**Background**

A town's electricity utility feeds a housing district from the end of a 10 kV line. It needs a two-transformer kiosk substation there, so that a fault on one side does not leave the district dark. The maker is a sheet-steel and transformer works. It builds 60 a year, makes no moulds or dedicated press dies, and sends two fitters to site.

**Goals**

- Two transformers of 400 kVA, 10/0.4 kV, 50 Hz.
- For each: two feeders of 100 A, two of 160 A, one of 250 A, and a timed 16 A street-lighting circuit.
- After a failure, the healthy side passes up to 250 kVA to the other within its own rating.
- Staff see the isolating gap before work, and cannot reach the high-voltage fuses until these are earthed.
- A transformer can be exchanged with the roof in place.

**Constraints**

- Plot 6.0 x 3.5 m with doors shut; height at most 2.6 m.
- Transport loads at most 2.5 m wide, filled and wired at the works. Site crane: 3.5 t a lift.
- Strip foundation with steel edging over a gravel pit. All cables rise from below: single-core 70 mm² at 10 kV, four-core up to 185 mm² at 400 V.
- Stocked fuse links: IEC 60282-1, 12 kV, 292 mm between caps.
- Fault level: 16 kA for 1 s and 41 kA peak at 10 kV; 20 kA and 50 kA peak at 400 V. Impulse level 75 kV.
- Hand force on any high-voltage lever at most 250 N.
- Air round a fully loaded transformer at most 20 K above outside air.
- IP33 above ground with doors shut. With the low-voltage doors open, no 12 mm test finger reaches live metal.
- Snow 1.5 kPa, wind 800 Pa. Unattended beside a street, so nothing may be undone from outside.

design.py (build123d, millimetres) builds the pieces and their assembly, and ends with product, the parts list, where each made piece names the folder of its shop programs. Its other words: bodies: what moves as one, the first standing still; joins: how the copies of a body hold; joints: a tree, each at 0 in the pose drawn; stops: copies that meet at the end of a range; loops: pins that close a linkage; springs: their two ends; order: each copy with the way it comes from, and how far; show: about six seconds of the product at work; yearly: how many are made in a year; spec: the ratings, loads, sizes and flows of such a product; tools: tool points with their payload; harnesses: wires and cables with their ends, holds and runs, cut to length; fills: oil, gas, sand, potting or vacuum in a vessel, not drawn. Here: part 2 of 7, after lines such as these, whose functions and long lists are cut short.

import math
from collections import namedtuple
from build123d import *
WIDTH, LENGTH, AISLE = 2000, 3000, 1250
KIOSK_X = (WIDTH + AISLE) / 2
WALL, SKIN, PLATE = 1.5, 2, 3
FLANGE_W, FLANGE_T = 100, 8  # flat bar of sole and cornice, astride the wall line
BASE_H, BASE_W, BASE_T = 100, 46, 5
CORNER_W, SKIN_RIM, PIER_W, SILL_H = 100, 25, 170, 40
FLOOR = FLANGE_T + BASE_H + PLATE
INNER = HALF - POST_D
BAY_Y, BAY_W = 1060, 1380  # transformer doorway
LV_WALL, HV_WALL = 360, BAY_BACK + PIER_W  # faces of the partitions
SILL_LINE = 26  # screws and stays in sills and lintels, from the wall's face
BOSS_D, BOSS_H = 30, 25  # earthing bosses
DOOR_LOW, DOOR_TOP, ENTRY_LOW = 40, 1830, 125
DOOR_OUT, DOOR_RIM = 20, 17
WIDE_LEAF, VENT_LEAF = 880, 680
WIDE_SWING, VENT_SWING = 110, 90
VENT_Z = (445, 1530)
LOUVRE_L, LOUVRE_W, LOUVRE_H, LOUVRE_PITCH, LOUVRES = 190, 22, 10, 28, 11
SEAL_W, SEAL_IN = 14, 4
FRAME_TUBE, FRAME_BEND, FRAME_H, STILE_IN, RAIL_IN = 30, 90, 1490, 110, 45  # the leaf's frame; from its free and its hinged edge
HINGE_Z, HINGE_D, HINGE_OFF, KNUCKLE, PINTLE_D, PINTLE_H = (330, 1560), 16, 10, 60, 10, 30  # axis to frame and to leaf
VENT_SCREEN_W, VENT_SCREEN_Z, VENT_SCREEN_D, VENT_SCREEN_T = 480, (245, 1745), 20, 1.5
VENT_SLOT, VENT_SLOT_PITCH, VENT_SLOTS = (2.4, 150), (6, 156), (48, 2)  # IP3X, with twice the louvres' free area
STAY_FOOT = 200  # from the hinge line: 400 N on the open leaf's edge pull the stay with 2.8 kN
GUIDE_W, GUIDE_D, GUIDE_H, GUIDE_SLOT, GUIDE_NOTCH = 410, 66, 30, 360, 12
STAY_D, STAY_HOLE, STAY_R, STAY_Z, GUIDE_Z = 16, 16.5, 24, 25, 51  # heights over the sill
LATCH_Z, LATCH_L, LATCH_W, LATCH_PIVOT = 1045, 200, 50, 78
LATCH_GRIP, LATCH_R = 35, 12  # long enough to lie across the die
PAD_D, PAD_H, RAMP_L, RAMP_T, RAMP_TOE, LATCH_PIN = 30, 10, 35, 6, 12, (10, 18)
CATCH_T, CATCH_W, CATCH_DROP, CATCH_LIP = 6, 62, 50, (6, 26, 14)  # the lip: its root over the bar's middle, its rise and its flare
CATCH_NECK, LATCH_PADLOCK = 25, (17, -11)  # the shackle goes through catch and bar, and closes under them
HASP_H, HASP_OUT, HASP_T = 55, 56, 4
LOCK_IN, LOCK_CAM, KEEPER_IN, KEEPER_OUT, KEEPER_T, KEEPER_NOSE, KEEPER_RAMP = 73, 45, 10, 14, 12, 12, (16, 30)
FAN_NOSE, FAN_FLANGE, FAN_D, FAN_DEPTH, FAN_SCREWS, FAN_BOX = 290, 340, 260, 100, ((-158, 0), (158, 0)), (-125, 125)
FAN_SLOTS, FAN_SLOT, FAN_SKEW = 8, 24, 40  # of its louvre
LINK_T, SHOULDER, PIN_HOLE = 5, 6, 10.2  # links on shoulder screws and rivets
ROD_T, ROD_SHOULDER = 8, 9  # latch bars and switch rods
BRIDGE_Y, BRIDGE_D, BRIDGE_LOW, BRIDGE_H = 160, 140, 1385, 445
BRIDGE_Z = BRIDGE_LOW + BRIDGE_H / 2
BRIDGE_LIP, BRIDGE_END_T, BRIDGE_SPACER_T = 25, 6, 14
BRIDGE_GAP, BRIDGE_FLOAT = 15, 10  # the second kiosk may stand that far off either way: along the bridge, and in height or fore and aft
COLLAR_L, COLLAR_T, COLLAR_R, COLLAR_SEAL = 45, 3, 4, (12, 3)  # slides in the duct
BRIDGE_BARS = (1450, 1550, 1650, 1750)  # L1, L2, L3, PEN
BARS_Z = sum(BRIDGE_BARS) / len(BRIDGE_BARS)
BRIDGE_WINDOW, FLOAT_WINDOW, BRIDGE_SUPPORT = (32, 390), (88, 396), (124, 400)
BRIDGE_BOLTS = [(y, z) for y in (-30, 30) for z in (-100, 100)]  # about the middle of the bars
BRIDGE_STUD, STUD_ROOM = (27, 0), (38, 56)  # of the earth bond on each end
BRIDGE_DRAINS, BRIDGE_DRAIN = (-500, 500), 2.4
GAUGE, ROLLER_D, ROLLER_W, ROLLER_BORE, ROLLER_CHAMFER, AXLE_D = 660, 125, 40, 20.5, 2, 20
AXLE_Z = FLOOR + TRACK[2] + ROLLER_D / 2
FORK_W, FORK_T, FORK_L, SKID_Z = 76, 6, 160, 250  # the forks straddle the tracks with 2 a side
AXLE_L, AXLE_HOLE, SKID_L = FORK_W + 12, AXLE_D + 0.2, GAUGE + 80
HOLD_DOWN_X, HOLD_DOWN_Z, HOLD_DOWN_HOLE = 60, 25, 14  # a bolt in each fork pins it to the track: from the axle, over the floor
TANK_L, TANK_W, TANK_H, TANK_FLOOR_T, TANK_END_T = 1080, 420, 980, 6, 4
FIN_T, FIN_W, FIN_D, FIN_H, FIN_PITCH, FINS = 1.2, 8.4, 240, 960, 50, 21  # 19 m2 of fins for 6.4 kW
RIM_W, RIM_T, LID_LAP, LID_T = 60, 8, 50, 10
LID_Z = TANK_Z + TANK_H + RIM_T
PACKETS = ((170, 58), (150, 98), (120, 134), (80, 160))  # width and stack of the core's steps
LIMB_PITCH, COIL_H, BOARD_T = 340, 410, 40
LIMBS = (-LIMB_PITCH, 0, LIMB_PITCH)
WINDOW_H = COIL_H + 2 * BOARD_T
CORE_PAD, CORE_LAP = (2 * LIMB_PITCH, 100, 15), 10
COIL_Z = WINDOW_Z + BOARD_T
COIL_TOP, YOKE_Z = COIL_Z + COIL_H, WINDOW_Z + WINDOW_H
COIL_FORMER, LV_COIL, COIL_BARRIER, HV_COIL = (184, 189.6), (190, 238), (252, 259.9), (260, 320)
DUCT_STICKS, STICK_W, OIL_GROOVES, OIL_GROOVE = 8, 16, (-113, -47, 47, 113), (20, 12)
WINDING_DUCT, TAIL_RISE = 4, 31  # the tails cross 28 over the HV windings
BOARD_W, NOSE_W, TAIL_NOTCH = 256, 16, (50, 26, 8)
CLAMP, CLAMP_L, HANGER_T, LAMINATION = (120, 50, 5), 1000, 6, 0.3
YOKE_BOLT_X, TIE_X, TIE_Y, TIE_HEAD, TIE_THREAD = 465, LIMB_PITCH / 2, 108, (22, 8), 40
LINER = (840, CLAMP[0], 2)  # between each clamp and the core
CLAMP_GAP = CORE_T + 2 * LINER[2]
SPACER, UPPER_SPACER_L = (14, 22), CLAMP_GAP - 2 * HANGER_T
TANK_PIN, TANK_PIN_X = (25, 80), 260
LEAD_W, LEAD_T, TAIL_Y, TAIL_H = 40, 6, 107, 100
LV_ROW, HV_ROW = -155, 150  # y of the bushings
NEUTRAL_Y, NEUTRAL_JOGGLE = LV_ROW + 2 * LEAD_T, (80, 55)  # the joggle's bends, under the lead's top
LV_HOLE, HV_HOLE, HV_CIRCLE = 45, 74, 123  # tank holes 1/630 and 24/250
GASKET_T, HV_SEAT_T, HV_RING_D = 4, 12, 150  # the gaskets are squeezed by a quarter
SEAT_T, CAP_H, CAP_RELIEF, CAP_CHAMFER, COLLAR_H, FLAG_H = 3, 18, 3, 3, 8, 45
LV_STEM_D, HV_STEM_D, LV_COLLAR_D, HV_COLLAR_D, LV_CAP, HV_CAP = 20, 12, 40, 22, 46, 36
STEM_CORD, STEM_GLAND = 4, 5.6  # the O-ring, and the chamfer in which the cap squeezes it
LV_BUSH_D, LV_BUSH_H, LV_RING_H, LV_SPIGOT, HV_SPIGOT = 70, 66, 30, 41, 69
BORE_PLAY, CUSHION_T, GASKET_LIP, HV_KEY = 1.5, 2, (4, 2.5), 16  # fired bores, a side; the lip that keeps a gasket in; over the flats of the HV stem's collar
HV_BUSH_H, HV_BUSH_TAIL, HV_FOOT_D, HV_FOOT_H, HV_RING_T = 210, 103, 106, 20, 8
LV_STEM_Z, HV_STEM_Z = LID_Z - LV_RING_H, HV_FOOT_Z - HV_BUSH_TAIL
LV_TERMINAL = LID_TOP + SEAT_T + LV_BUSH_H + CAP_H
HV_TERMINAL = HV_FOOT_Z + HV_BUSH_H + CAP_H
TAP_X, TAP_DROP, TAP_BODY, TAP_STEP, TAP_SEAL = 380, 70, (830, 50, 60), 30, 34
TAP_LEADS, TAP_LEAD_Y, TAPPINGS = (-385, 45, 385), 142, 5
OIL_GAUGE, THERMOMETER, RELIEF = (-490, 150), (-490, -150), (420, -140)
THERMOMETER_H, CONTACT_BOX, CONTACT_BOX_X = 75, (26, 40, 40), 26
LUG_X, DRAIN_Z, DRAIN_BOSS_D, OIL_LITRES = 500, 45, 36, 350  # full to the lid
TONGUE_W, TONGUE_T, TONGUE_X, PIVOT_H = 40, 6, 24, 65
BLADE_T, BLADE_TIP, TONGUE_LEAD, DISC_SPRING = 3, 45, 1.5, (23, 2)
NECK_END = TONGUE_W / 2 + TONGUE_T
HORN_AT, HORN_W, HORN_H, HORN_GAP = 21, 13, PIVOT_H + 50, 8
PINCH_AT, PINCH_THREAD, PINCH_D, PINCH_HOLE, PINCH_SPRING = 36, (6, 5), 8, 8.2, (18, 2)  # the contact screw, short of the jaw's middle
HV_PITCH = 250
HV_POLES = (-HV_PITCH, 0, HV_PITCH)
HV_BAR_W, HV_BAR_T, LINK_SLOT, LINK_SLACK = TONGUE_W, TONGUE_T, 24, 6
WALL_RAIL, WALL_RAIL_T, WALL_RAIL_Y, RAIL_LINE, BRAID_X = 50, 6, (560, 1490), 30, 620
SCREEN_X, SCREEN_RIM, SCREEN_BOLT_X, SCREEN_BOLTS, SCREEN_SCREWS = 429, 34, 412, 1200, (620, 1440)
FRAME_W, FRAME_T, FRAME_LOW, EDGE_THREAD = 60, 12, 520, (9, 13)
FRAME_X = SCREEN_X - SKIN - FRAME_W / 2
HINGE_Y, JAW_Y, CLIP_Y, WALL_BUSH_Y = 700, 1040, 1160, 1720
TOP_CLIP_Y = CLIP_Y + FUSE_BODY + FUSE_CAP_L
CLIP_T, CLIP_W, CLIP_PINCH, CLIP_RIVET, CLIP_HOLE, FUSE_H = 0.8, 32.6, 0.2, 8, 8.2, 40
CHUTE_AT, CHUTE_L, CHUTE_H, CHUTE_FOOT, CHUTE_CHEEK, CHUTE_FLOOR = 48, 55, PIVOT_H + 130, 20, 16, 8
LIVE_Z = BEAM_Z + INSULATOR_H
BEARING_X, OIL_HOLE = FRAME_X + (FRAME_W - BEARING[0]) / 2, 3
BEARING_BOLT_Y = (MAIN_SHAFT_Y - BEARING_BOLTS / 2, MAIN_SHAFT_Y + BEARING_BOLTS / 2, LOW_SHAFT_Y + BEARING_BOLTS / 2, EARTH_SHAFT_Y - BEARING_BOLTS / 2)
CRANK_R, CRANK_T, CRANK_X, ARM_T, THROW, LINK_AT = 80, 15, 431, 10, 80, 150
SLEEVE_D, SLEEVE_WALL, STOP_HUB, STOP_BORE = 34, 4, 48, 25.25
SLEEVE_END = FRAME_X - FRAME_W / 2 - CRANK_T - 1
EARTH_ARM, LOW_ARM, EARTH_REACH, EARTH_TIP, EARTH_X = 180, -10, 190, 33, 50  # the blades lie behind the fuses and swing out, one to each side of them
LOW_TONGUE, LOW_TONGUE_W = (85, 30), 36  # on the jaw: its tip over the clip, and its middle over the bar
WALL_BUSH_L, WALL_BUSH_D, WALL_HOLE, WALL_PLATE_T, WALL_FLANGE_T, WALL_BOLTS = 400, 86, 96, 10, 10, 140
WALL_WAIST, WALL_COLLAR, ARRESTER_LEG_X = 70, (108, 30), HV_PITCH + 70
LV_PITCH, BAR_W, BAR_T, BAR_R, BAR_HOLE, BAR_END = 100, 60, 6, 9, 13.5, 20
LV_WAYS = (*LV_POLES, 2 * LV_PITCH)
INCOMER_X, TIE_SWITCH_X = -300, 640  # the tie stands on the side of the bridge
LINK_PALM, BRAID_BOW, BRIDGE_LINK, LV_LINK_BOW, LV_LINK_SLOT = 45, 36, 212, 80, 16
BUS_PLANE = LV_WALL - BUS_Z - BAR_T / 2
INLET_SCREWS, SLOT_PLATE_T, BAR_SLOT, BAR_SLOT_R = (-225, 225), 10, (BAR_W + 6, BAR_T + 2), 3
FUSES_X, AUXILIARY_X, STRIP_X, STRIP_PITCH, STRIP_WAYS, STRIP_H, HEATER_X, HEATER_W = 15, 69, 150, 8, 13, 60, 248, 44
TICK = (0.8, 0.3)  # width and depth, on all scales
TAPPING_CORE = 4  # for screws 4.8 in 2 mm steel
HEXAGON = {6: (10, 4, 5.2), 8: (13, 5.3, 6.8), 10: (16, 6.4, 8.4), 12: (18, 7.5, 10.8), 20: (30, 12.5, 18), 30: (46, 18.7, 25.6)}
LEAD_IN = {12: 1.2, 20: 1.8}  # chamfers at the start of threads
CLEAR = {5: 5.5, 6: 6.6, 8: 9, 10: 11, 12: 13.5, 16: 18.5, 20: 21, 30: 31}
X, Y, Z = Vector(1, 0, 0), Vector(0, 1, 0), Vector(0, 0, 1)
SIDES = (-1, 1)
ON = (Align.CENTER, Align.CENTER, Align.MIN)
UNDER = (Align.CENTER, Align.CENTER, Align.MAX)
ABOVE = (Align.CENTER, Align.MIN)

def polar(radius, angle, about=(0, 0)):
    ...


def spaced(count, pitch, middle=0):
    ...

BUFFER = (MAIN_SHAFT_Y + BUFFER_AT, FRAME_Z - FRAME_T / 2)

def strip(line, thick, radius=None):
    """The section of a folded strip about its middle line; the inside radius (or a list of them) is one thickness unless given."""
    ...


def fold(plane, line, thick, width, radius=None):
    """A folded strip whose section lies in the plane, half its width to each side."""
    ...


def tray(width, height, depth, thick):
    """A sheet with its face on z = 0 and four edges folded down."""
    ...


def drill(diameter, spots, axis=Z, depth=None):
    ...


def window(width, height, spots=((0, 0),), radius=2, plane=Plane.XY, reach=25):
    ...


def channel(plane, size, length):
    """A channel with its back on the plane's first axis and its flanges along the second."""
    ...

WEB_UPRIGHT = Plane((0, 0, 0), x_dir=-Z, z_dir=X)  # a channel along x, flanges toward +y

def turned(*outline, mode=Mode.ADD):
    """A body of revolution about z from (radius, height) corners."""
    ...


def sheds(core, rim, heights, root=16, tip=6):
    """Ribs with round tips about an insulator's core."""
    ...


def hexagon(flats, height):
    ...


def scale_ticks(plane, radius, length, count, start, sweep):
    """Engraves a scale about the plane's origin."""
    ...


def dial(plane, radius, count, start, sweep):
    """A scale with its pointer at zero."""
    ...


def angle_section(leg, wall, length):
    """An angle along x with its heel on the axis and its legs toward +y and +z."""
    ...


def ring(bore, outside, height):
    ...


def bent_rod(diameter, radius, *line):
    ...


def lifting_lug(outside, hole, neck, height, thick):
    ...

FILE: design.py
def make_bay_fan():
    """Screwed on from inside, with its weather louvre through the leaf. Its 1000 m3 an hour and the walls carry 6.4 kW away at a rise of 16 K.
    The louvre's upright blades throw the air 50 degrees rearward, past the other kiosk's intakes."""
    nose = VENT_SCREEN_D + SKIN + LOUVRE_H
    with BuildPart() as part:
        Box(FAN_NOSE, FAN_NOSE, nose, align=ON)
        Box(FAN_FLANGE, FAN_FLANGE, SKIN, align=UNDER)
        Cylinder(FAN_D / 2, FAN_DEPTH, align=UNDER)
        with Locations(FAN_BOX):  # terminal box with the thermostat
            Box(60, 60, FAN_DEPTH - 20, align=UNDER)
        turned((45, 0), (45, SKIN - FAN_DEPTH), (FAN_D / 2 - SKIN, SKIN - FAN_DEPTH), (FAN_D / 2 - SKIN, 0), mode=Mode.SUBTRACT)  # the impeller's room
        with BuildSketch(Plane.XZ):
            with GridLocations(LOUVRE_PITCH, 0, FAN_SLOTS, 1):
                Polygon((0, 0), (FAN_SLOT, 0), (FAN_SLOT + FAN_SKEW, nose), (FAN_SKEW, nose), align=ABOVE)
        extrude(amount=FAN_D / 2, both=True, mode=Mode.SUBTRACT)
        with BuildSketch(Plane.XY.offset(-FAN_DEPTH)):
            with GridLocations(10, 0, 24, 1):
                Rectangle(8, FAN_D)
            Circle(FAN_D / 2 - 5, mode=Mode.INTERSECT)
            Circle(50, mode=Mode.SUBTRACT)
        extrude(amount=SKIN, mode=Mode.SUBTRACT)
        drill(CLEAR[5], FAN_SCREWS)
        drill(5, [(x, FAN_BOX[1], 20 - FAN_DEPTH) for x in spaced(2, STRIP_PITCH, FAN_BOX[0])], depth=10)
    return part.part


def make_entry_leaf():
    with BuildPart() as part:
        tray(WIDE_LEAF, DOOR_TOP - ENTRY_LOW, DOOR_RIM, SKIN)
        drill(20.3, [(WIDE_LEAF / 2 - LOCK_IN, LATCH_Z - (ENTRY_LOW + DOOR_TOP) / 2)])
    return part.part


def door_seal(width, height):  # the outline of the hollow profile as squeezed
    with BuildPart() as part:
        with BuildSketch():
            Rectangle(width - 2 * SEAL_IN, height - 2 * SEAL_IN)
            Rectangle(width - 2 * (SEAL_IN + SEAL_W), height - 2 * (SEAL_IN + SEAL_W), mode=Mode.SUBTRACT)
        extrude(amount=SKIN - DOOR_OUT)
    return part.part


def make_gable_seal():
    return door_seal(WIDE_LEAF, DOOR_TOP - DOOR_LOW)


def make_bay_seal():
    return door_seal(VENT_LEAF, DOOR_TOP - DOOR_LOW)


def make_entry_seal():
    return door_seal(WIDE_LEAF, DOOR_TOP - ENTRY_LOW)


STILE_X, RAIL_END = WIDE_LEAF / 2 - STILE_IN, RAIL_IN - WIDE_LEAF / 2
DOOR_FRAME = [(x, 0, s * FRAME_H / 2) for x, s in ((RAIL_END, -1), (STILE_X, -1), (STILE_X, 1), (RAIL_END, 1))]


def make_door_frame():
    """A stile along the free edge and two rails back to the hinges, of one square tube: it keeps the leaf from twisting under wind and seal."""
    with BuildPart() as part:
        with BuildLine() as path:
            FilletPolyline(*DOOR_FRAME, radius=FRAME_BEND)
        with BuildSketch(Plane(DOOR_FRAME[0], x_dir=Y, z_dir=X)):
            RectangleRounded(FRAME_TUBE, FRAME_TUBE, 2 * SKIN)
            RectangleRounded(FRAME_TUBE - 2 * SKIN, FRAME_TUBE - 2 * SKIN, SKIN, mode=Mode.SUBTRACT)
        sweep(path=path.wire())
    return part.part


def stay_slot(thick):
    """The stay rides in it, in a shelf on the leaf's inside. Wind on the open leaf drives it into the notch, which holds until it is pulled aside."""
    line = DOOR_OUT - SKIN + SILL_LINE
    with BuildSketch(mode=Mode.PRIVATE) as slot:
        SlotCenterPoint((0, line), (GUIDE_SLOT / 2, line), STAY_HOLE)
        with Locations(*[(x, line - GUIDE_NOTCH / 2) for x in spaced(2, GUIDE_SLOT)]):  # one for either hand
            SlotCenterToCenter(GUIDE_NOTCH, STAY_HOLE, rotation=90)
    extrude(slot.sketch, amount=thick, mode=Mode.SUBTRACT)


def leaf_pan(fields):
    """A slotted pan behind the louvres, which closes the leaf into a stiff box; its foot guides the stay."""
    foot, thick, mid = FLOOR + GUIDE_Z, VENT_SCREEN_T, VENT_SCREEN_T / 2
    low, top = (z - foot for z in VENT_SCREEN_Z)
    edge, face = VENT_SCREEN_W / 2 - mid, VENT_SCREEN_D - mid
    with BuildPart() as part:
        fold(Plane.YZ, [(GUIDE_D, mid), (mid, mid), (mid, low + mid), (face, low + mid), (face, top - mid), (0, top - mid)], thick, VENT_SCREEN_W - 4 * thick)
        fold(Plane.XY.offset((low + top) / 2), [(-edge, 0), (-edge, face), (edge, face), (edge, 0)], thick, top - low - 4 * thick)
        stay_slot(thick)
        with BuildSketch(Plane.XZ):
            with Locations(*[(0, z - foot) for z in fields]):
                with GridLocations(*VENT_SLOT_PITCH, *VENT_SLOTS):
                    Rectangle(*VENT_SLOT)
        extrude(amount=-VENT_SCREEN_D, mode=Mode.SUBTRACT)
    return part.part


def make_vent_screen():
    return leaf_pan(VENT_Z)


def make_fan_screen():
    level = VENT_Z[1] - FLOOR - GUIDE_Z
    with BuildPart() as part:
        add(leaf_pan(VENT_Z[:1]))
        with Locations((0, VENT_SCREEN_D, level)):
            Box(FAN_NOSE + 1, 2 * VENT_SCREEN_T, FAN_NOSE + 1, mode=Mode.SUBTRACT)
        drill(TAPPING_CORE, [(x, 0, level + z) for x, z in FAN_SCREWS], Y)
    return part.part


def knuckle(height):
    """Drop-shaped, with its welding rib toward +y."""
    with BuildSketch(mode=Mode.PRIVATE) as drop:
        Circle(HINGE_D / 2)
        Polygon((-6, 5), (6, 5), (3.5, HINGE_OFF), (-3.5, HINGE_OFF), align=None)
    extrude(drop.sketch, amount=height)


def make_hinge_pintle():
    with BuildPart() as part:
        knuckle(-KNUCKLE)
        Cylinder(PINTLE_D / 2 - 0.1, PINTLE_H, align=ON)
        chamfer(part.edges().sort_by(Axis.Z)[-1], 1.5)
    return part.part


def make_hinge_socket():
    with BuildPart() as part:
        knuckle(KNUCKLE)
        drill(PINTLE_D, [(0, 0)], depth=PINTLE_H + 5)
    return part.part


def stay_rod(leaf, swing, sill):
    """One leg turns in the sill and the other rides in the leaf's guide, whose slot ends at that swing."""
    behind, slot_end = HINGE_OFF + SILL_LINE, HINGE_OFF + (leaf - GUIDE_SLOT - STAY_HOLE + STAY_D) / 2
    reach = round((Vector(slot_end, behind).rotate(Axis.Z, -swing) - Vector(STAY_FOOT, behind)).length, 1)
    return STAY_D, STAY_R, (0, 0, -sill), (0, 0, STAY_Z), (reach, 0, STAY_Z), (reach, 0, GUIDE_Z + 25)


LONG_STAY, SHORT_STAY = stay_rod(WIDE_LEAF, WIDE_SWING, FLOOR - FLANGE_T), stay_rod(VENT_LEAF, VENT_SWING, FLOOR - FLANGE_T)
ENTRY_STAY = stay_rod(WIDE_LEAF, WIDE_SWING, SILL_H)


def make_long_stay():
    return bent_rod(*LONG_STAY)


def make_short_stay():
    return bent_rod(*SHORT_STAY)


def make_entry_stay():
    return bent_rod(*ENTRY_STAY)


def make_stay_guide():
    with BuildPart() as part:
        fold(Plane.YZ, [(PLATE / 2, GUIDE_H), (PLATE / 2, PLATE / 2), (GUIDE_D, PLATE / 2)], PLATE, GUIDE_W)
        stay_slot(PLATE)
    return part.part


def make_latch_pad():
    return ring(PIN_HOLE, PAD_D, PAD_H)


def make_latch_pin():
    """Plug-welded into the pad from behind, so that nothing can be undone from the street."""
    d, length = LATCH_PIN
    with BuildPart() as part:
        turned((0, -length), (d / 2, -length), (d / 2, 0), (9, 0), (9, 3), (8, 4), (0, 4))
    return part.part


def make_latch_ramp():
    """On the right leaf, which the falling bar presses home. Its toe lies under the bar, so that neither leaf lifts off while that is padlocked.
    x runs out from the leaf, y is the height over the bar's middle."""
    out, under = PAD_H + ROD_SHOULDER, -LATCH_W / 2 - 1
    with BuildPart() as part:
        with BuildSketch():
            Polygon((0, under - RAMP_TOE), (out, under - RAMP_TOE), (out, under), (PAD_H, under), (PAD_H, -5), (0.5, RAMP_L - 5), (0, RAMP_L - 5), align=None)
        extrude(amount=RAMP_T / 2, both=True)
    return part.part


def make_latch_bar():
    """Swings about z, drops into the catch on the mullion and lies over both leaves."""
    tail, tip = LATCH_PIVOT - LATCH_L / 2, LATCH_PIVOT + (LATCH_L - ROD_T) / 2
    with BuildPart() as part:
        fold(Plane.XZ, [(tail, 0), (tip, 0), (tip, LATCH_GRIP)], ROD_T, LATCH_W, LATCH_R)
        fillet(part.edges().filter_by(Axis.Z).group_by(Axis.X)[0], 8)
        drill(PIN_HOLE, [(0, 0), (LATCH_PIVOT + LATCH_PADLOCK[0], LATCH_PADLOCK[1])])  # pivot, padlock
    return part.part


def make_latch_catch():
    """The bar rests on its web and lies behind its front, whose lip draws the leaves in. The mullion is on y = 0, the bar's middle on z = 0."""
    (root, rise, flare), seat = CATCH_LIP, -LATCH_W / 2
    web, front = (CATCH_T - CATCH_W) / 2, -DOOR_OUT - PAD_H - ROD_SHOULDER - CATCH_T / 2
    with BuildPart() as part:
        fold(Plane.XY.offset((seat - CATCH_DROP) / 2), [(web, 0), (web, front), (web + 1.5 * CATCH_T + CATCH_NECK, front)], CATCH_T, CATCH_DROP + seat)
        fold(Plane.YZ.offset(CATCH_T), [(front, seat), (front, root), (front - flare, root + rise)], CATCH_T, CATCH_W - 2 * CATCH_T)
        with BuildSketch(Plane.YZ.offset(web)):
            Polygon((0, seat), (0, -seat), (-DOOR_OUT, seat), align=None)
        extrude(amount=CATCH_T / 2, both=True)
        drill(PIN_HOLE, [(LATCH_PADLOCK[0], front, LATCH_PADLOCK[1])], Y)
    return part.part


def hasp(out):
    """An angle that stands out along x, with its foot toward +z."""
    with BuildPart() as part:
        fold(Plane.XZ, [(out, 0), (HASP_T / 2, 0), (HASP_T / 2, 28)], HASP_T, HASP_H)
        fillet(part.edges().filter_by(Axis.Z).group_by(Axis.X)[-1], 6)
        drill(12, [(out - 14, 0)])
    return part.part


def make_leaf_hasp():
    return hasp(HASP_OUT - DOOR_OUT)


def make_frame_hasp():
    return hasp(HASP_OUT)


def make_lock_keeper():
    """The cam rises along its ramp and draws the leaf onto the seal; it stands out so far that no cam turns in front of it.
    Its nose lies over the locked cam, so that the leaf cannot be lifted off."""
    draw, rise = KEEPER_RAMP
    with BuildPart() as part:
        with BuildSketch(Plane.YZ):
            Polygon((-KEEPER_OUT, -rise), (KEEPER_IN - draw, -rise), (KEEPER_IN, 0), (KEEPER_IN, KEEPER_NOSE), (KEEPER_IN + KEEPER_NOSE, KEEPER_NOSE),
                    (KEEPER_IN + KEEPER_NOSE, rise), (-KEEPER_OUT, rise), align=None)
        extrude(amount=-KEEPER_T)
    return part.part


CAM_DEPTH = DOOR_OUT + KEEPER_IN


def make_lock_body():  # welded on from inside, so that nothing can be undone from the street
    with BuildPart() as part:
        turned((6, 0), (6, 1 - CAM_DEPTH), (14, 1 - CAM_DEPTH), (14, -SKIN), (10, -SKIN), (10, 0))
    return part.part


def make_lock_cam():
    with BuildPart() as part:
        with BuildSketch(Plane.XY.offset(-CAM_DEPTH)):
            SlotCenterPoint(((LOCK_CAM - 9) / 2, 0), (LOCK_CAM - 9, 0), 18)
        extrude(amount=-4)
        turned((0, -CAM_DEPTH), (5.9, -CAM_DEPTH), (5.9, 0.1), (8, 0.1), (8, 2), (0, 2))
        with Locations((0, 0, 2)):  # keyway
            Box(2, 8, 16, mode=Mode.SUBTRACT)
    return part.part


# Bridge: x along it, y from its front face, z from its middle

DUCT_L, DUCT_BORE = AISLE - 2 * BRIDGE_END_T - BRIDGE_GAP, (BRIDGE_D - 2 * SKIN, BRIDGE_H - 2 * SKIN)
DUCT_MIDDLE = (BRIDGE_Y + BRIDGE_D / 2 - BUS_PLANE, BRIDGE_Z - BARS_Z)  # from the middle of the bars
COLLAR = [side - 2 * COLLAR_SEAL[1] for side in DUCT_BORE]


def make_bridge_duct():
    edge, back = (BRIDGE_H - SKIN) / 2, BRIDGE_D - SKIN / 2
    lip = BRIDGE_H / 2 - BRIDGE_LIP
    with BuildPart() as part:
        fold(Plane.YZ, [(back, -lip), (back, -edge), (SKIN / 2, -edge), (SKIN / 2, edge), (back, edge), (back, lip)], SKIN, DUCT_L)
        drill(BRIDGE_DRAIN, [(x, BRIDGE_D / 2, -edge) for x in BRIDGE_DRAINS], depth=SKIN)
    return part.part


def make_bridge_cover():  # seal-welded between the duct's lips, so that nothing can be undone from the aisle
    with BuildPart() as part:
        Box(DUCT_L, BRIDGE_H - 2 * BRIDGE_LIP, SKIN, align=ON)
    return part.part


def bridge_bulkhead(size, thick):
    """A plate across the duct, about the middle of the bars."""
    with BuildSketch(mode=Mode.PRIVATE) as outline:
        with Locations(DUCT_MIDDLE):
            RectangleRounded(*size, 2 * SKIN)
    extrude(outline.sketch, amount=thick / 2, both=True)


def bridge_slots():
    window(*BAR_SLOT[::-1], [(0, z - BARS_Z) for z in BRIDGE_BARS], BAR_SLOT_R)


def make_bridge_end():
    with BuildPart() as part:
        bridge_bulkhead((BRIDGE_D, BRIDGE_H), BRIDGE_END_T)
        window(*BRIDGE_WINDOW, radius=5)
        drill(6, BRIDGE_BOLTS)
    return part.part


def make_bridge_collar():  # a hoop of flat bar, welded shut underneath and all round onto its end plate
    x, y = ((side - COLLAR_T) / 2 for side in COLLAR)
    with BuildPart() as part:
        fold(Plane.XY, [(0.5, -y), (x, -y), (x, y), (-x, y), (-x, -y), (-0.5, -y)], COLLAR_T, COLLAR_L, COLLAR_R)
    return part.part


def make_collar_seal():  # as squeezed between collar and duct
    with BuildPart() as part:
        with BuildSketch():
            RectangleRounded(*DUCT_BORE, SKIN)
            RectangleRounded(*COLLAR, COLLAR_R + COLLAR_T, mode=Mode.SUBTRACT)
        extrude(amount=COLLAR_SEAL[0])
    return part.part


def make_bridge_spacer():  # braces the bars at mid-span against a fault
    with BuildPart() as part:
        bridge_bulkhead(DUCT_BORE, BRIDGE_SPACER_T)
        bridge_slots()
    return part.part


def make_bridge_support():
    with BuildPart() as part:
        Box(*BRIDGE_SUPPORT, SLOT_PLATE_T)
        bridge_slots()
        drill(CLEAR[6], BRIDGE_BOLTS)
        window(BRIDGE_SUPPORT[0], STUD_ROOM[1], [((BRIDGE_SUPPORT[0] + BRIDGE_WINDOW[0]) / 2 - 4, BRIDGE_STUD[1])], 5)
    return part.part


BRIDGE_CENTRES, PEN_CENTRES = 2 * (KIOSK_X - TIE_SWITCH_X) - BRIDGE_LINK, 2 * (KIOSK_X - TIE_SWITCH_X - LV_WAYS[3])


def make_bridge_bar():
    with BuildPart() as part:
        Box(BRIDGE_CENTRES + 2 * BAR_END, BAR_W, BAR_T, align=ON)
        drill(BAR_HOLE, [(x, 0) for x in spaced(2, BRIDGE_CENTRES)])
    return part.part


def make_bridge_pen():  # its slots take up where the second kiosk stands, and the tall risers its growth
    with BuildPart() as part:
        with BuildSketch():
            Rectangle(PEN_CENTRES + 2 * (BAR_END + BRIDGE_GAP), BAR_W)
            for x, travel, angle in zip(spaced(2, PEN_CENTRES), (BRIDGE_GAP, BRIDGE_FLOAT), (0, 90)):
                with Locations((x, 0)):
                    SlotCenterToCenter(2 * travel, BAR_HOLE, rotation=angle, mode=Mode.SUBTRACT)
        extrude(amount=BAR_T)
    return part.part


# Transformer tank

def make_roller():
    with BuildPart() as part:
        Cylinder(ROLLER_D / 2, ROLLER_W)
        chamfer(part.edges().filter_by(GeomType.CIRCLE), ROLLER_CHAMFER)
        Hole(ROLLER_BORE / 2)
    return part.part


def make_axle():
    with BuildPart() as part:
        Cylinder(AXLE_D / 2, AXLE_L)
    return part.part


def make_roller_fork():
    edge, top, low = (FORK_W - FORK_T) / 2, SKID_Z - AXLE_Z - FORK_T / 2, -ROLLER_D / 2
    with BuildPart() as part:
        fold(Plane.YZ, [(-edge, low + 3), (-edge, top), (edge, top), (edge, low + 3)], FORK_T, FORK_L)
        drill(AXLE_HOLE, [(0, 0)], Y)
        drill(12, [(HOLD_DOWN_X, -edge, FLOOR + HOLD_DOWN_Z - AXLE_Z)], Y, FORK_T)
    return part.part


def make_skid():
    with BuildPart() as part:
        channel(Plane.XZ, (BASE_H, BASE_W, BASE_T), SKID_L)
    return part.part


def make_tank_floor():
    with BuildPart() as part:
        Box(TANK_L + 30, TANK_W + 30, TANK_FLOOR_T, align=UNDER)
    return part.part


def make_fin_wall():
    """The hollow fins flex as the oil swells: held flat for filling and sealed at 30 C, they take 4% either way with 155 MPa at their folds.
    The relief valve lifts at 70% of the pressure that would bulge them for good."""
    outward = (Align.CENTER, Align.MIN, Align.CENTER)
    with BuildPart() as part:
        Box(TANK_L, FIN_T, TANK_H, align=outward)
        with GridLocations(FIN_PITCH, 0, FINS, 1):
            Box(FIN_W, FIN_T + FIN_D, FIN_H, align=outward)
            Box(FIN_W - 2 * FIN_T, FIN_D, FIN_H - 2 * FIN_T, align=outward, mode=Mode.SUBTRACT)
    return part.part


def make_tank_end():
    with BuildPart() as part:
        with BuildSketch(Plane.YZ):
            Rectangle(TANK_W + 16, TANK_H, align=ABOVE)
        extrude(amount=TANK_END_T)
    return part.part


def make_drain_end():
    with BuildPart() as part:
        add(make_tank_end())
        drill(16, [(0, 0, DRAIN_Z)], X)
    return part.part


def make_drain_boss():
    return ring(20, DRAIN_BOSS_D, BOSS_H)


def make_tank_rim():  # four flat bars as one frame
    with BuildPart() as part:
        with BuildSketch():
            RectangleRounded(TANK_L + 2 * RIM_W, TANK_W + 2 * RIM_W, 25)
            Rectangle(TANK_L - 10, TANK_W - 10, mode=Mode.SUBTRACT)
        extrude(amount=RIM_T)
    return part.part


HV_RING_BOLTS = [polar(HV_CIRCLE / 2, 45 + 90 * k) for k in range(4)]


def make_tank_lid():
    with BuildPart() as part:
        with BuildSketch():
            RectangleRounded(TANK_L + 2 * LID_LAP, TANK_W + 2 * LID_LAP, 15)
        extrude(amount=LID_T)
        drill(LV_HOLE, [(x, LV_ROW) for x in LV_WAYS])
        drill(HV_HOLE, [(x, HV_ROW) for x in HV_POLES])
        drill(CLEAR[30], [(TAP_X, 0)])
        drill(20, [OIL_GAUGE, THERMOMETER, RELIEF])
    return part.part


def make_bushing_seat():
    """Welded to the lid round each bore, so that the lid closes its threads from the oil."""
    with BuildPart() as part:
        with BuildSketch():
            Rectangle(2 * HV_PITCH, 30)
            with GridLocations(HV_PITCH, 0, 3, 1):
                Circle(HV_RING_D / 2)
                Circle(HV_HOLE / 2, mode=Mode.SUBTRACT)
        extrude(amount=HV_SEAT_T)
        drill(10, [(x + u, v) for x in HV_POLES for u, v in HV_RING_BOLTS])
    return part.part


def make_lid_lug():
    return lifting_lug(70, 36, 70, 45, LID_T)


def make_core_hanger():
    edge, top, drop = (CLAMP_GAP - HANGER_T) / 2, -HANGER_T / 2, LID_Z - YOKE_Z - CLAMP[0] / 2
    with BuildPart() as part:
        fold(Plane.YZ, [(-edge, -drop - 25), (-edge, top), (edge, top), (edge, -drop - 25)], HANGER_T, 50, 8)
        drill(CLEAR[12], [(0, 0, -drop)], Y)
    return part.part


def screwed_neck(length=LID_T):
    """Hexagon and M20 x 1.5 neck of a tank fitting."""
    hexagon(30, 12)
    Cylinder(10, length, align=UNDER)


def make_oil_gauge():
    with BuildPart() as part:
        screwed_neck()
        turned((0, 12), (20, 12), (20, 75), (14, 85), (0, 85))
        turned((0, 0), (0, -90), (8, -90), (8, -45), (2, -45), (2, 0))  # float
        for level in (30, 60):  # low and full
            turned((20, level - TICK[0]), (20 - TICK[0], level), (20, level + TICK[0]), mode=Mode.SUBTRACT)
    return part.part


def make_thermometer():
    """Its contact trips the incomer when the oil gets too hot, as after the loss of the fan."""
    with BuildPart() as part:
        screwed_neck()
        turned((0, 40), (0, -110), (5, -110), (5, 40))
        with Locations(Plane.YZ.shift_origin((0, 0, THERMOMETER_H))):
            Cylinder(40, 26)
        with Locations((CONTACT_BOX_X, 0, THERMOMETER_H)):
            Box(*CONTACT_BOX)
        drill(5, [(x, -CONTACT_BOX[1] / 2, THERMOMETER_H) for x in spaced(2, STRIP_PITCH, CONTACT_BOX_X)], Y, 10)
        face = Plane((-11, 0, THERMOMETER_H), x_dir=-Y, z_dir=-X)  # read from the doorway
        with Locations(face):
            Cylinder(37, 2, align=ON, mode=Mode.SUBTRACT)
        dial(face, 34, 13, -45, 270)
    return part.part


def make_relief_valve():  # also the filler's plug
    with BuildPart() as part:
        screwed_neck()
        turned((0, 12), (14, 12), (14, 40), (26, 40), (26, 62), (20, 68), (0, 68))
    return part.part


DRAIN_BORE, PLUG_D, PLUG_AT = 12, 22, 29


def make_drain_valve():
    with BuildPart() as part:
        screwed_neck(16)
        turned((0, 12), (19, 12), (19, 45), (11, 48), (11, 60), (14, 60), (14, 72), (0, 72))
        Hole(DRAIN_BORE / 2)
        with Locations(Plane.YZ.shift_origin((0, 0, PLUG_AT)).offset(-PLUG_D / 2)):
            Cylinder(PLUG_D / 2, 40, align=ON, mode=Mode.SUBTRACT)
    return part.part


def make_drain_plug():
    with BuildPart() as part:
        turned((0, -PLUG_D / 2), (PLUG_D / 2 - 0.02, -PLUG_D / 2), (PLUG_D / 2 - 0.02, 20), (0, 20))
        Box(10, 10, 32, align=ON)  # square for the key
        drill(DRAIN_BORE, [(0, 0)], Y)
    return part.part


# Transformer core and windings

def laminate(sheet):
    """Stacks the core's packets along y in books, whose joints lap in turn. sheet(width, lap) gives a strip's corners."""
    inner = 0
    for width, stack in PACKETS:
        book = (stack - inner) / 4
        for y, lap in ((inner / 2, 0), (inner / 2 + book, CORE_LAP), (-stack / 2, 0), (book - stack / 2, CORE_LAP)):
            with BuildSketch(Plane.XZ.offset(y), mode=Mode.PRIVATE) as outline:
                Polygon(*sheet(width, lap), align=None)
            extrude(outline.sketch, amount=book, dir=-Y)
        inner = stack


def outer_limb_strip(width, lap):
    end = [(width / 2, WINDOW_H / 2 + width + lap), (-width / 2, WINDOW_H / 2 + lap)]
    return end + [(x, -z) for x, z in end[::-1]]


def middle_limb_strip(width, lap):
    end = [(width / 2, WINDOW_H / 2 + lap), (0, (WINDOW_H + width) / 2 + lap), (-width / 2, WINDOW_H / 2 + lap)]
    return end + [(x, -z) for x, z in end[::-1]]


def yoke_strip(width, lap):
    half = [(width / 2 + lap, 0), (LIMB_PITCH - width / 2 - lap, 0), (LIMB_PITCH + width / 2 - lap, width)]
    return [(0, width / 2 + lap), *half, *[(-x, z) for x, z in half[::-1]]]


def make_outer_limb():
    """Mitred at 45 degrees, with its long edge toward +x."""
    with BuildPart() as part:
        laminate(outer_limb_strip)
    return part.part


def make_middle_limb():
    with BuildPart() as part:
        laminate(middle_limb_strip)
    return part.part


def make_yoke():
    """Mitred, and notched for the middle limb; its packets lie flush toward the windows, on z = 0."""
    with BuildPart() as part:
        laminate(yoke_strip)
    return part.part


def make_core_pad():
    """Carries the core in service and insulates it from the tank's floor."""
    with BuildPart() as part:
        Box(*CORE_PAD, align=ON)
    return part.part


def make_yoke_liner():
    with BuildPart() as part:
        Box(*LINER, align=ON)
    return part.part


def make_coil_former():  # 2 clear of the limb all round; the wedges that are driven in there are left off
    return ring(*COIL_FORMER, COIL_H)


def ducted_winding(bore, outside):  # the sticks that are wound in between its two halves count as part of it
    middle = (bore + outside) / 4
    with BuildPart() as part:
        add(ring(bore, outside, COIL_H))
        with BuildSketch():
            Circle(middle + WINDING_DUCT / 2)
            Circle(middle - WINDING_DUCT / 2, mode=Mode.SUBTRACT)
            with PolarLocations(middle, DUCT_STICKS):
                Rectangle(2 * WINDING_DUCT, STICK_W, mode=Mode.SUBTRACT)
        extrude(amount=COIL_H, mode=Mode.SUBTRACT)
    return part.part


def make_lv_winding():
    return ducted_winding(*LV_COIL)


def make_duct_strip():
    """Pressboard sticks inside a paper web: oil rises between them on the LV winding's face, and they centre the HV winding."""
    with BuildPart() as part:
        with BuildSketch():
            Circle(COIL_BARRIER[0] / 2)
            Circle(COIL_BARRIER[0] / 2 - 1, mode=Mode.SUBTRACT)
            with PolarLocations(LV_COIL[1] / 2, DUCT_STICKS):
                Rectangle(COIL_BARRIER[0] - LV_COIL[1], STICK_W)
            Circle(COIL_BARRIER[0] / 2 - 0.05, mode=Mode.INTERSECT)
            Circle(LV_COIL[1] / 2 + 0.05, mode=Mode.SUBTRACT)
        extrude(amount=COIL_H)
    return part.part


def make_coil_barrier():
    return ring(*COIL_BARRIER, COIL_H)


def make_hv_winding():
    return ducted_winding(*HV_COIL)


TIE_BOLTS = [(s * TIE_X, t * TIE_Y) for s in SIDES for t in SIDES]


def make_pressure_board():
    """The grooves in its face lead oil to each duct of the windings; either way up, one of its noses braces the neutral lead."""
    wide, deep, radius = TAIL_NOTCH
    with BuildPart() as part:
        with BuildSketch() as outline:
            Rectangle(CLAMP_L, BOARD_W)
            with Locations(*[(s * LV_WAYS[3], NEUTRAL_Y + LEAD_T / 2) for s in SIDES]):
                Rectangle(NOSE_W, BOARD_W / 2, align=ABOVE)
            fillet(outline.vertices().group_by(Axis.Y)[1].sort_by(Axis.X)[1:-1], radius)
        extrude(amount=BOARD_T)
        drill(COIL_FORMER[0], [(x, 0) for x in LIMBS])
        window(wide, 2 * deep, [(x, -BOARD_W / 2) for x in LIMBS], radius, reach=BOARD_T)  # for the LV tails
        with Locations(*[(x + u, 0, BOARD_T) for x in LIMBS for u in OIL_GROOVES]):
            Box(OIL_GROOVE[0], BOARD_W, OIL_GROOVE[1], align=UNDER, mode=Mode.SUBTRACT)
        drill(CLEAR[12], TIE_BOLTS)
    return part.part


def make_yoke_clamp():
    """Its bolts pass beyond the core's ends, so that none pierces the strips."""
    with BuildPart() as part:
        channel(WEB_UPRIGHT, CLAMP, CLAMP_L)
        drill(CLEAR[12], [(s * YOKE_BOLT_X, 0) for s in SIDES], Y)
        drill(CLEAR[12], [(s * TIE_X, TIE_Y - CLAMP_GAP / 2) for s in SIDES])
        drill(TANK_PIN[0] + 1, [(TANK_PIN_X, TIE_Y - CLAMP_GAP / 2)])  # drops over a pin on the tank's floor
    return part.part


def make_lower_spacer():
    """The clamps come up on it when the stack is pressed to size."""
    return ring(*SPACER, CLAMP_GAP)


def make_upper_spacer():
    return ring(*SPACER, UPPER_SPACER_L)


TIE_BOLT_L = WINDOW_H + 2 * CLAMP[0] + 16


def make_tie_bolt():
    across_head, head = TIE_HEAD
    with BuildPart() as part:
        with BuildSketch():
            Circle(across_head / 2)
            Rectangle(across_head, HEXAGON[12][0], mode=Mode.INTERSECT)
        extrude(amount=head)
        Cylinder(6, TIE_BOLT_L, align=UNDER)
    return part.part

def coil_lead(row, height):
    """Leaves the LV winding's end through the board's notch, and goes on at y = row."""
    with BuildPart() as part:
        fold(Plane.YZ, [(-TAIL_Y, 0), (-TAIL_Y, TAIL_RISE), (row, TAIL_RISE), (row, height)], LEAD_T, LEAD_W)
    return part.part


def make_coil_tail():
    return coil_lead(LV_ROW, TAIL_H)


RISER_LOW, RISER_TOP = COIL_TOP + TAIL_H - LEAD_W, LV_STEM_Z - COLLAR_H - 5
STAR_Z = COIL_Z - TAIL_H


def make_middle_lead():
    return coil_lead(LV_ROW - LEAD_T, RISER_TOP - COIL_TOP)


def make_neutral_lead():
    """Laps the star bar's back, rises along the pressure boards and steps out to its stem."""
    top = RISER_TOP - STAR_Z
    with BuildPart() as part:
        fold(Plane.YZ, [(0, 0), (0, top - NEUTRAL_JOGGLE[0]), (-LEAD_T, top - NEUTRAL_JOGGLE[1]), (-LEAD_T, top)], LEAD_T, LEAD_W, BAR_R)
    return part.part


def make_star_bar():
    with BuildPart() as part:
        Box(2 * LIMB_PITCH + LEAD_W, LEAD_T, LEAD_W, align=ON)
    return part.part


def make_outer_lead():
    over, top = LV_PITCH - LIMB_PITCH, RISER_TOP - RISER_LOW
    with BuildPart() as part:
        extrude(Plane.XZ * strip([(0, 0), (0, 70), (over, top - 70), (over, top)], LEAD_W, 10), amount=LEAD_T / 2, both=True)
    return part.part


def make_tap_changer():
    """Its shoulder lands on the lid, round an O-ring in a groove."""
    rim = TAP_SEAL / 2 + STEM_GLAND
    with BuildPart() as part:
        with Locations((-TAP_X, 0, -TAP_DROP)):
            Box(*TAP_BODY)
        turned((0, -TAP_DROP), (25, -TAP_DROP), (25, 0), (rim, 0), (rim, -SEAT_T), (TAP_SEAL / 2, -SEAT_T), (TAP_SEAL / 2, 0), (15, 0), (15, 30), (0, 30))
        drill(14, [(0, 0, 30)], depth=40)
        scale_ticks(Plane.XY.offset(30), 13.5, 5, TAPPINGS, -2 * TAP_STEP, 4 * TAP_STEP)
    return part.part


def make_tap_knob():
    with BuildPart() as part:
        turned((0, -9.9), (6.95, -9.9), (6.95, 30.1), (8, 30.1), (8, 40), (0, 40))
        with BuildSketch(Plane.XY.offset(40)):  # a wing that points at the tick
            Polygon((-13, -5), (6, -5), (14, -0.5), (14, 0.5), (6, 5), (-13, 5), align=None)
        extrude(amount=30)
    return part.part


# Bushings, EN 50386 1 kV 630 A and EN 50180 12 kV 250 A

def seal_mouth(stem, top):
    """The mouth of a bushing's bore, which takes the stem's O-ring."""
    return (stem / 2 + STEM_GLAND, top), (stem / 2 + BORE_PLAY, top + BORE_PLAY - STEM_GLAND)


def gasket_lip(foot):
    """Round the rim of a bushing's foot: the gasket fills the room inside it before porcelain meets steel."""
    wide, high = GASKET_LIP
    return (foot / 2 - wide, 0), (foot / 2 - wide, -high), (foot / 2, -high)


def make_stem_seal(stem):
    with BuildPart() as part:
        Torus((stem + STEM_CORD) / 2, STEM_CORD / 2)
    return part.part


def make_lv_porcelain():
    with BuildPart() as part:
        turned((LV_STEM_D / 2 + BORE_PLAY, -12), (LV_SPIGOT / 2, -12), (LV_SPIGOT / 2, 0), *gasket_lip(LV_BUSH_D), (LV_BUSH_D / 2, 14), (25, 22), (25, LV_BUSH_H),
               *seal_mouth(LV_STEM_D, LV_BUSH_H))
        sheds(50, LV_BUSH_D, [44])
    return part.part


def make_lv_inner_ring():
    return ring(LV_STEM_D + 2 * BORE_PLAY, LV_BUSH_D, LV_RING_H - CUSHION_T)


def make_lv_cushion():
    """Between the four inner rings and the lid."""
    with BuildPart() as part:
        with BuildSketch():
            SlotCenterToCenter(3 * LV_PITCH, LV_BUSH_D + 4)
            with GridLocations(LV_PITCH, 0, 4, 1):
                Circle(CLEAR[LV_STEM_D] / 2, mode=Mode.SUBTRACT)
        extrude(amount=CUSHION_T)
    return part.part


def make_lv_gasket():
    return ring(LV_SPIGOT, LV_BUSH_D - 14, GASKET_T)


LV_STUD, HV_STUD = 30, 25  # thread above the cap
LV_STEM_L, HV_STEM_L = LV_TERMINAL - LV_STEM_Z + LV_STUD, HV_TERMINAL - HV_STEM_Z + HV_STUD
LV_THREAD, HV_THREAD = LV_STUD + CAP_H, HV_STUD + CAP_H


def make_lv_stem():
    with BuildPart() as part:
        Cylinder(LV_COLLAR_D / 2, COLLAR_H + FLAG_H, align=UNDER)
        with Locations(*[(0, s * (10 + LEAD_T / 2), -COLLAR_H) for s in SIDES]):
            Box(LV_COLLAR_D, 20, FLAG_H, align=UNDER, mode=Mode.SUBTRACT)
        Cylinder(LV_STEM_D / 2, LV_STEM_L, align=ON)
        chamfer(part.edges().sort_by(Axis.Z)[-1], LEAD_IN[LV_STEM_D])
    return part.part


def cap_outline(flats):
    """The hexagon's corners are turned off at 30 degrees: (radius, height) from the top face outward."""
    land = flats / 2 - 1
    return (land, CAP_H), (land + CAP_CHAMFER / math.tan(math.radians(30)), CAP_H - CAP_CHAMFER)


def bushing_cap(thread, flats):
    top, rim = cap_outline(flats)
    with BuildPart() as part:
        hexagon(flats, CAP_H)
        turned((0, 0), (rim[0], 0), rim, top, (0, CAP_H), mode=Mode.INTERSECT)
        Hole(thread / 2)
        drill(thread + 0.5, [(0, 0)], depth=CAP_RELIEF)  # passes over the thread's run-out
    return part.part


def make_lv_cap():
    return bushing_cap(LV_STEM_D, LV_CAP)


def make_hv_cap():
    return bushing_cap(HV_STEM_D, HV_CAP)


def make_hv_porcelain():
    """The slot across its tail holds the stem against turning."""
    foot, tail = HV_FOOT_D / 2, -HV_BUSH_TAIL - COLLAR_H
    with BuildPart() as part:
        turned((HV_STEM_D / 2 + BORE_PLAY, tail), (22, tail), (HV_SPIGOT / 2, -20), (HV_SPIGOT / 2, 0), *gasket_lip(HV_FOOT_D), (foot, HV_FOOT_H), (40, HV_FOOT_H),
               (28, 45), (28, HV_BUSH_H - 5), (23, HV_BUSH_H), *seal_mouth(HV_STEM_D, HV_BUSH_H))
        sheds(56, 86, spaced(5, 29, 126))
        with Locations((0, 0, -HV_BUSH_TAIL)):
            Box(HV_SPIGOT, HV_KEY + BORE_PLAY, COLLAR_H, align=UNDER, mode=Mode.SUBTRACT)
    return part.part


def make_hv_gasket():
    return ring(HV_SPIGOT, HV_FOOT_D - 16, GASKET_T)


def make_hv_clamp_ring():
    with BuildPart() as part:
        add(ring(92, HV_RING_D, HV_RING_T))
        drill(CLEAR[10], HV_RING_BOLTS)
    return part.part


def make_hv_stem():
    with BuildPart() as part:
        Cylinder(HV_COLLAR_D / 2, COLLAR_H, align=UNDER)
        Box(HV_COLLAR_D, HV_KEY, COLLAR_H, align=UNDER, mode=Mode.INTERSECT)
        Cylinder(HV_STEM_D / 2, HV_STEM_L, align=ON)
    return part.part


WALL_BUSH_Z = LIVE_Z - CAP_H - WALL_BUSH_L / 2
WALL_THREAD = CAP_H + 22
WALL_ROD_L = WALL_BUSH_L + 2 * WALL_THREAD


def make_wall_porcelain():
    """Its waist is ground to the flange's bore; the sheds pass that as fired."""
    end, waist, bore = WALL_BUSH_L / 2, WALL_BUSH_D / 2, HV_STEM_D / 2 + BORE_PLAY
    with BuildPart() as part:
        turned((bore, -end), (28, -end), (28, -55), (waist, -WALL_WAIST / 2), (waist, WALL_WAIST / 2), (28, 55), (28, end), (bore, end))
        sheds(56, WALL_BUSH_D - 6, [s * z for s in SIDES for z in spaced(4, 30, 125)])
    return part.part


def make_wall_flange():
    with BuildPart() as part:
        with BuildSketch() as foot:
            SlotCenterToCenter(WALL_BOLTS, 36)
            Circle(WALL_COLLAR[0] / 2 + 2)
            fillet([v for v in foot.vertices() if abs(v.X) < WALL_BOLTS / 2 - 1], 12)
        extrude(amount=WALL_FLANGE_T)
        Cylinder(WALL_COLLAR[0] / 2, WALL_COLLAR[1], align=ON)
        Hole(WALL_BUSH_D / 2 + 0.1)
        drill(CLEAR[10], [(s * WALL_BOLTS / 2, 0) for s in SIDES])
    return part.part


def make_wall_rod():
    with BuildPart() as part:
        Cylinder(HV_STEM_D / 2, WALL_ROD_L)
        chamfer(part.edges().filter_by(GeomType.CIRCLE), LEAD_IN[HV_STEM_D])
    return part.part


def make_bushing_plate():
    with BuildPart() as part:
        Box(2 * HV_PITCH + WALL_BOLTS + 80, WALL_HOLE + 70, WALL_PLATE_T, align=ON)
        drill(WALL_HOLE, [(x, 0) for x in HV_POLES])
        drill(10, [(x + s * WALL_BOLTS / 2, 0) for x in HV_POLES for s in SIDES])
    return part.part


def make_hv_link():
    """From the transformer's stud up to the wall bushing; the slot takes up where the transformer stands."""
    run = HV_WALL + WALL_BUSH_Z - WALL_BUSH_L / 2 - CAP_H - HV_BAR_T / 2 - BAY_Y - HV_ROW
    up = WALL_BUSH_Y - HV_TERMINAL
    with BuildPart() as part:
        fold(Plane.YZ, [(-BAR_END - LINK_SLACK, HV_BAR_T / 2), (run, HV_BAR_T / 2), (run, up + BAR_END)], HV_BAR_T, HV_BAR_W, 10)
        with BuildSketch():
            SlotCenterPoint((0, (LINK_SLOT - LINK_SLACK) / 2), (0, LINK_SLOT), BAR_HOLE)
        extrude(amount=HV_BAR_T, mode=Mode.SUBTRACT)
        drill(BAR_HOLE, [(0, run, up)], Y)
    return part.part


# Knife contacts

def tongue(height, base=0):
    """A foot on that level, folded up beside its bolt."""
    mid = base + TONGUE_T / 2
    fold(Plane.XZ, [(-BAR_END, mid), (TONGUE_X, mid), (TONGUE_X, height)], TONGUE_T, TONGUE_W, BAR_R)


def tongue_neck(side):
    """Carries a tongue's foot on as a bar under z = 0, past a relief at the end of the fold."""
    with Locations((-BAR_END, side * (TONGUE_W + TONGUE_T) / 2)):
        Box(BAR_END + TONGUE_X - BAR_R - TONGUE_T, TONGUE_T, TONGUE_T, align=(Align.MIN, Align.CENTER, Align.MAX))


def pivot_tongue(base=0):
    tongue(PIVOT_H, base)
    with Locations(Plane((TONGUE_X, 0, PIVOT_H), x_dir=Y, z_dir=X)):
        Cylinder(TONGUE_W / 2, TONGUE_T)
        Hole(PIN_HOLE / 2)
    Hole(BAR_HOLE / 2)


def earth_wing(side, root, base, tip, out, width, lead):
    """Folded up from a bar's end at y = root, it runs beside the fuse to y = tip as an earthing blade's tongue."""
    heel, mid = root - math.copysign(TONGUE_W / 2, tip - root), base + HV_BAR_T / 2
    fold(Plane.XZ.offset(-root), [(0, mid), (side * EARTH_X, mid), (side * EARTH_X, out)], HV_BAR_T, TONGUE_W, BAR_R)
    with BuildPart(mode=Mode.PRIVATE) as wing:
        with Locations((side * EARTH_X, (heel + tip) / 2, out)):
            Box(TONGUE_T, abs(tip - heel), width)
        if lead:
            chamfer(wing.edges().filter_by(Axis.Z).filter_by_position(Axis.Y, tip - 1, tip + 1), lead)
    add(wing.part)


def horned_jaw(lead):
    """The blade leaves the jaw first and then the horn, which stands in the chute and takes the arc. The foot runs on to the fuse's clip and its earthing tongue."""
    low, top, edge = PIVOT_H - TONGUE_W / 2, PIVOT_H + TONGUE_W / 2, TONGUE_W / 2
    with BuildPart() as part:
        tongue(low, -TONGUE_T)
        tongue_neck(1)
        with Locations((0, NECK_END)):
            Box(HV_BAR_W, CLIP_Y - JAW_Y + BAR_END - NECK_END, TONGUE_T, align=(Align.CENTER, Align.MIN, Align.MAX))
        with BuildSketch(Plane.YZ.offset(TONGUE_X)):
            Polygon((-edge, low), (HORN_AT + HORN_W, low), (HORN_AT + HORN_W, HORN_H), (HORN_AT, HORN_H), (HORN_AT, top - HORN_GAP),
                    (HORN_AT - HORN_GAP, top - HORN_GAP), (HORN_AT - HORN_GAP, top), (-edge, top), align=None)
        extrude(amount=TONGUE_T / 2, both=True)
        earth_wing(-1, CLIP_Y - JAW_Y, -TONGUE_T, CLIP_Y - JAW_Y + LOW_TONGUE[0], LOW_TONGUE[1], LOW_TONGUE_W, lead)
        Hole(BAR_HOLE / 2)
        drill(CLIP_HOLE, [(0, CLIP_Y - JAW_Y)])
        drill(CLEAR[6], [(0, CHUTE_AT)])
        if lead:
            chamfer([e for e in part.edges().filter_by(Axis.Y) if e.center().Z > top - 1], lead)
    return part.part


def make_arcing_jaw():
    return horned_jaw(TONGUE_LEAD)


def twin_blade(span, beyond, eye, seats=()):
    """A copper hairpin along x from its eye; disc springs press its legs onto the tongues."""
    leg, tip = (TONGUE_T + BLADE_T) / 2, span + beyond - BLADE_T / 2
    with BuildPart() as part:
        fold(Plane.XZ, [(-BAR_END, -leg), (tip, -leg), (tip, leg), (-BAR_END, leg)], BLADE_T, TONGUE_W)
        Hole(eye / 2)
        drill(PINCH_HOLE, [(x, 0, -leg) for x in (span - PINCH_AT, *seats)], depth=BLADE_T)
        for x in seats:
            drill(PIN_HOLE, [(x, 0, leg)], depth=BLADE_T)
        drill(PINCH_THREAD[0], [(span - PINCH_AT, 0, leg)], depth=BLADE_T)
    return part.part


def make_long_blade():
    return twin_blade(JAW_Y - HINGE_Y, BLADE_TIP, PIN_HOLE, [LINK_AT])


def make_short_blade():
    """Silver-brazed onto its earthing shaft."""
    return twin_blade(EARTH_REACH, EARTH_TIP, STOP_BORE)


# HV cell

def make_wall_rail():
    with BuildPart() as part:
        angle_section(WALL_RAIL, WALL_RAIL_T, 2 * INNER)
        drill(CLEAR[10], [(s * FRAME_X, RAIL_LINE) for s in SIDES])
        drill(12, [(BRAID_X, RAIL_LINE)])
    return part.part


def make_frame_bar():
    """y is the height over the ground; turned over, it serves the other side."""
    with BuildPart() as part:
        with Locations((0, FRAME_LOW)):
            Box(FRAME_W, TOP_CLIP_Y + 50 - FRAME_LOW, FRAME_T, align=(Align.CENTER, Align.MIN, Align.CENTER))
        with Locations((-FRAME_W / 2, BUFFER[0])):  # peg for the buffer
            Box(2 * (FRAME_X - SLEEVE_END) - FRAME_W, FRAME_T, FRAME_T)
        drill(10, [(0, y) for y in WALL_RAIL_Y])
        for d, depth in zip((5, 4.2), EDGE_THREAD):
            drill(d, [(FRAME_W / 2, y) for y in SCREEN_SCREWS], X, depth)
        drill(8, [(BEARING_X - FRAME_X, y) for y in BEARING_BOLT_Y])
    return part.part
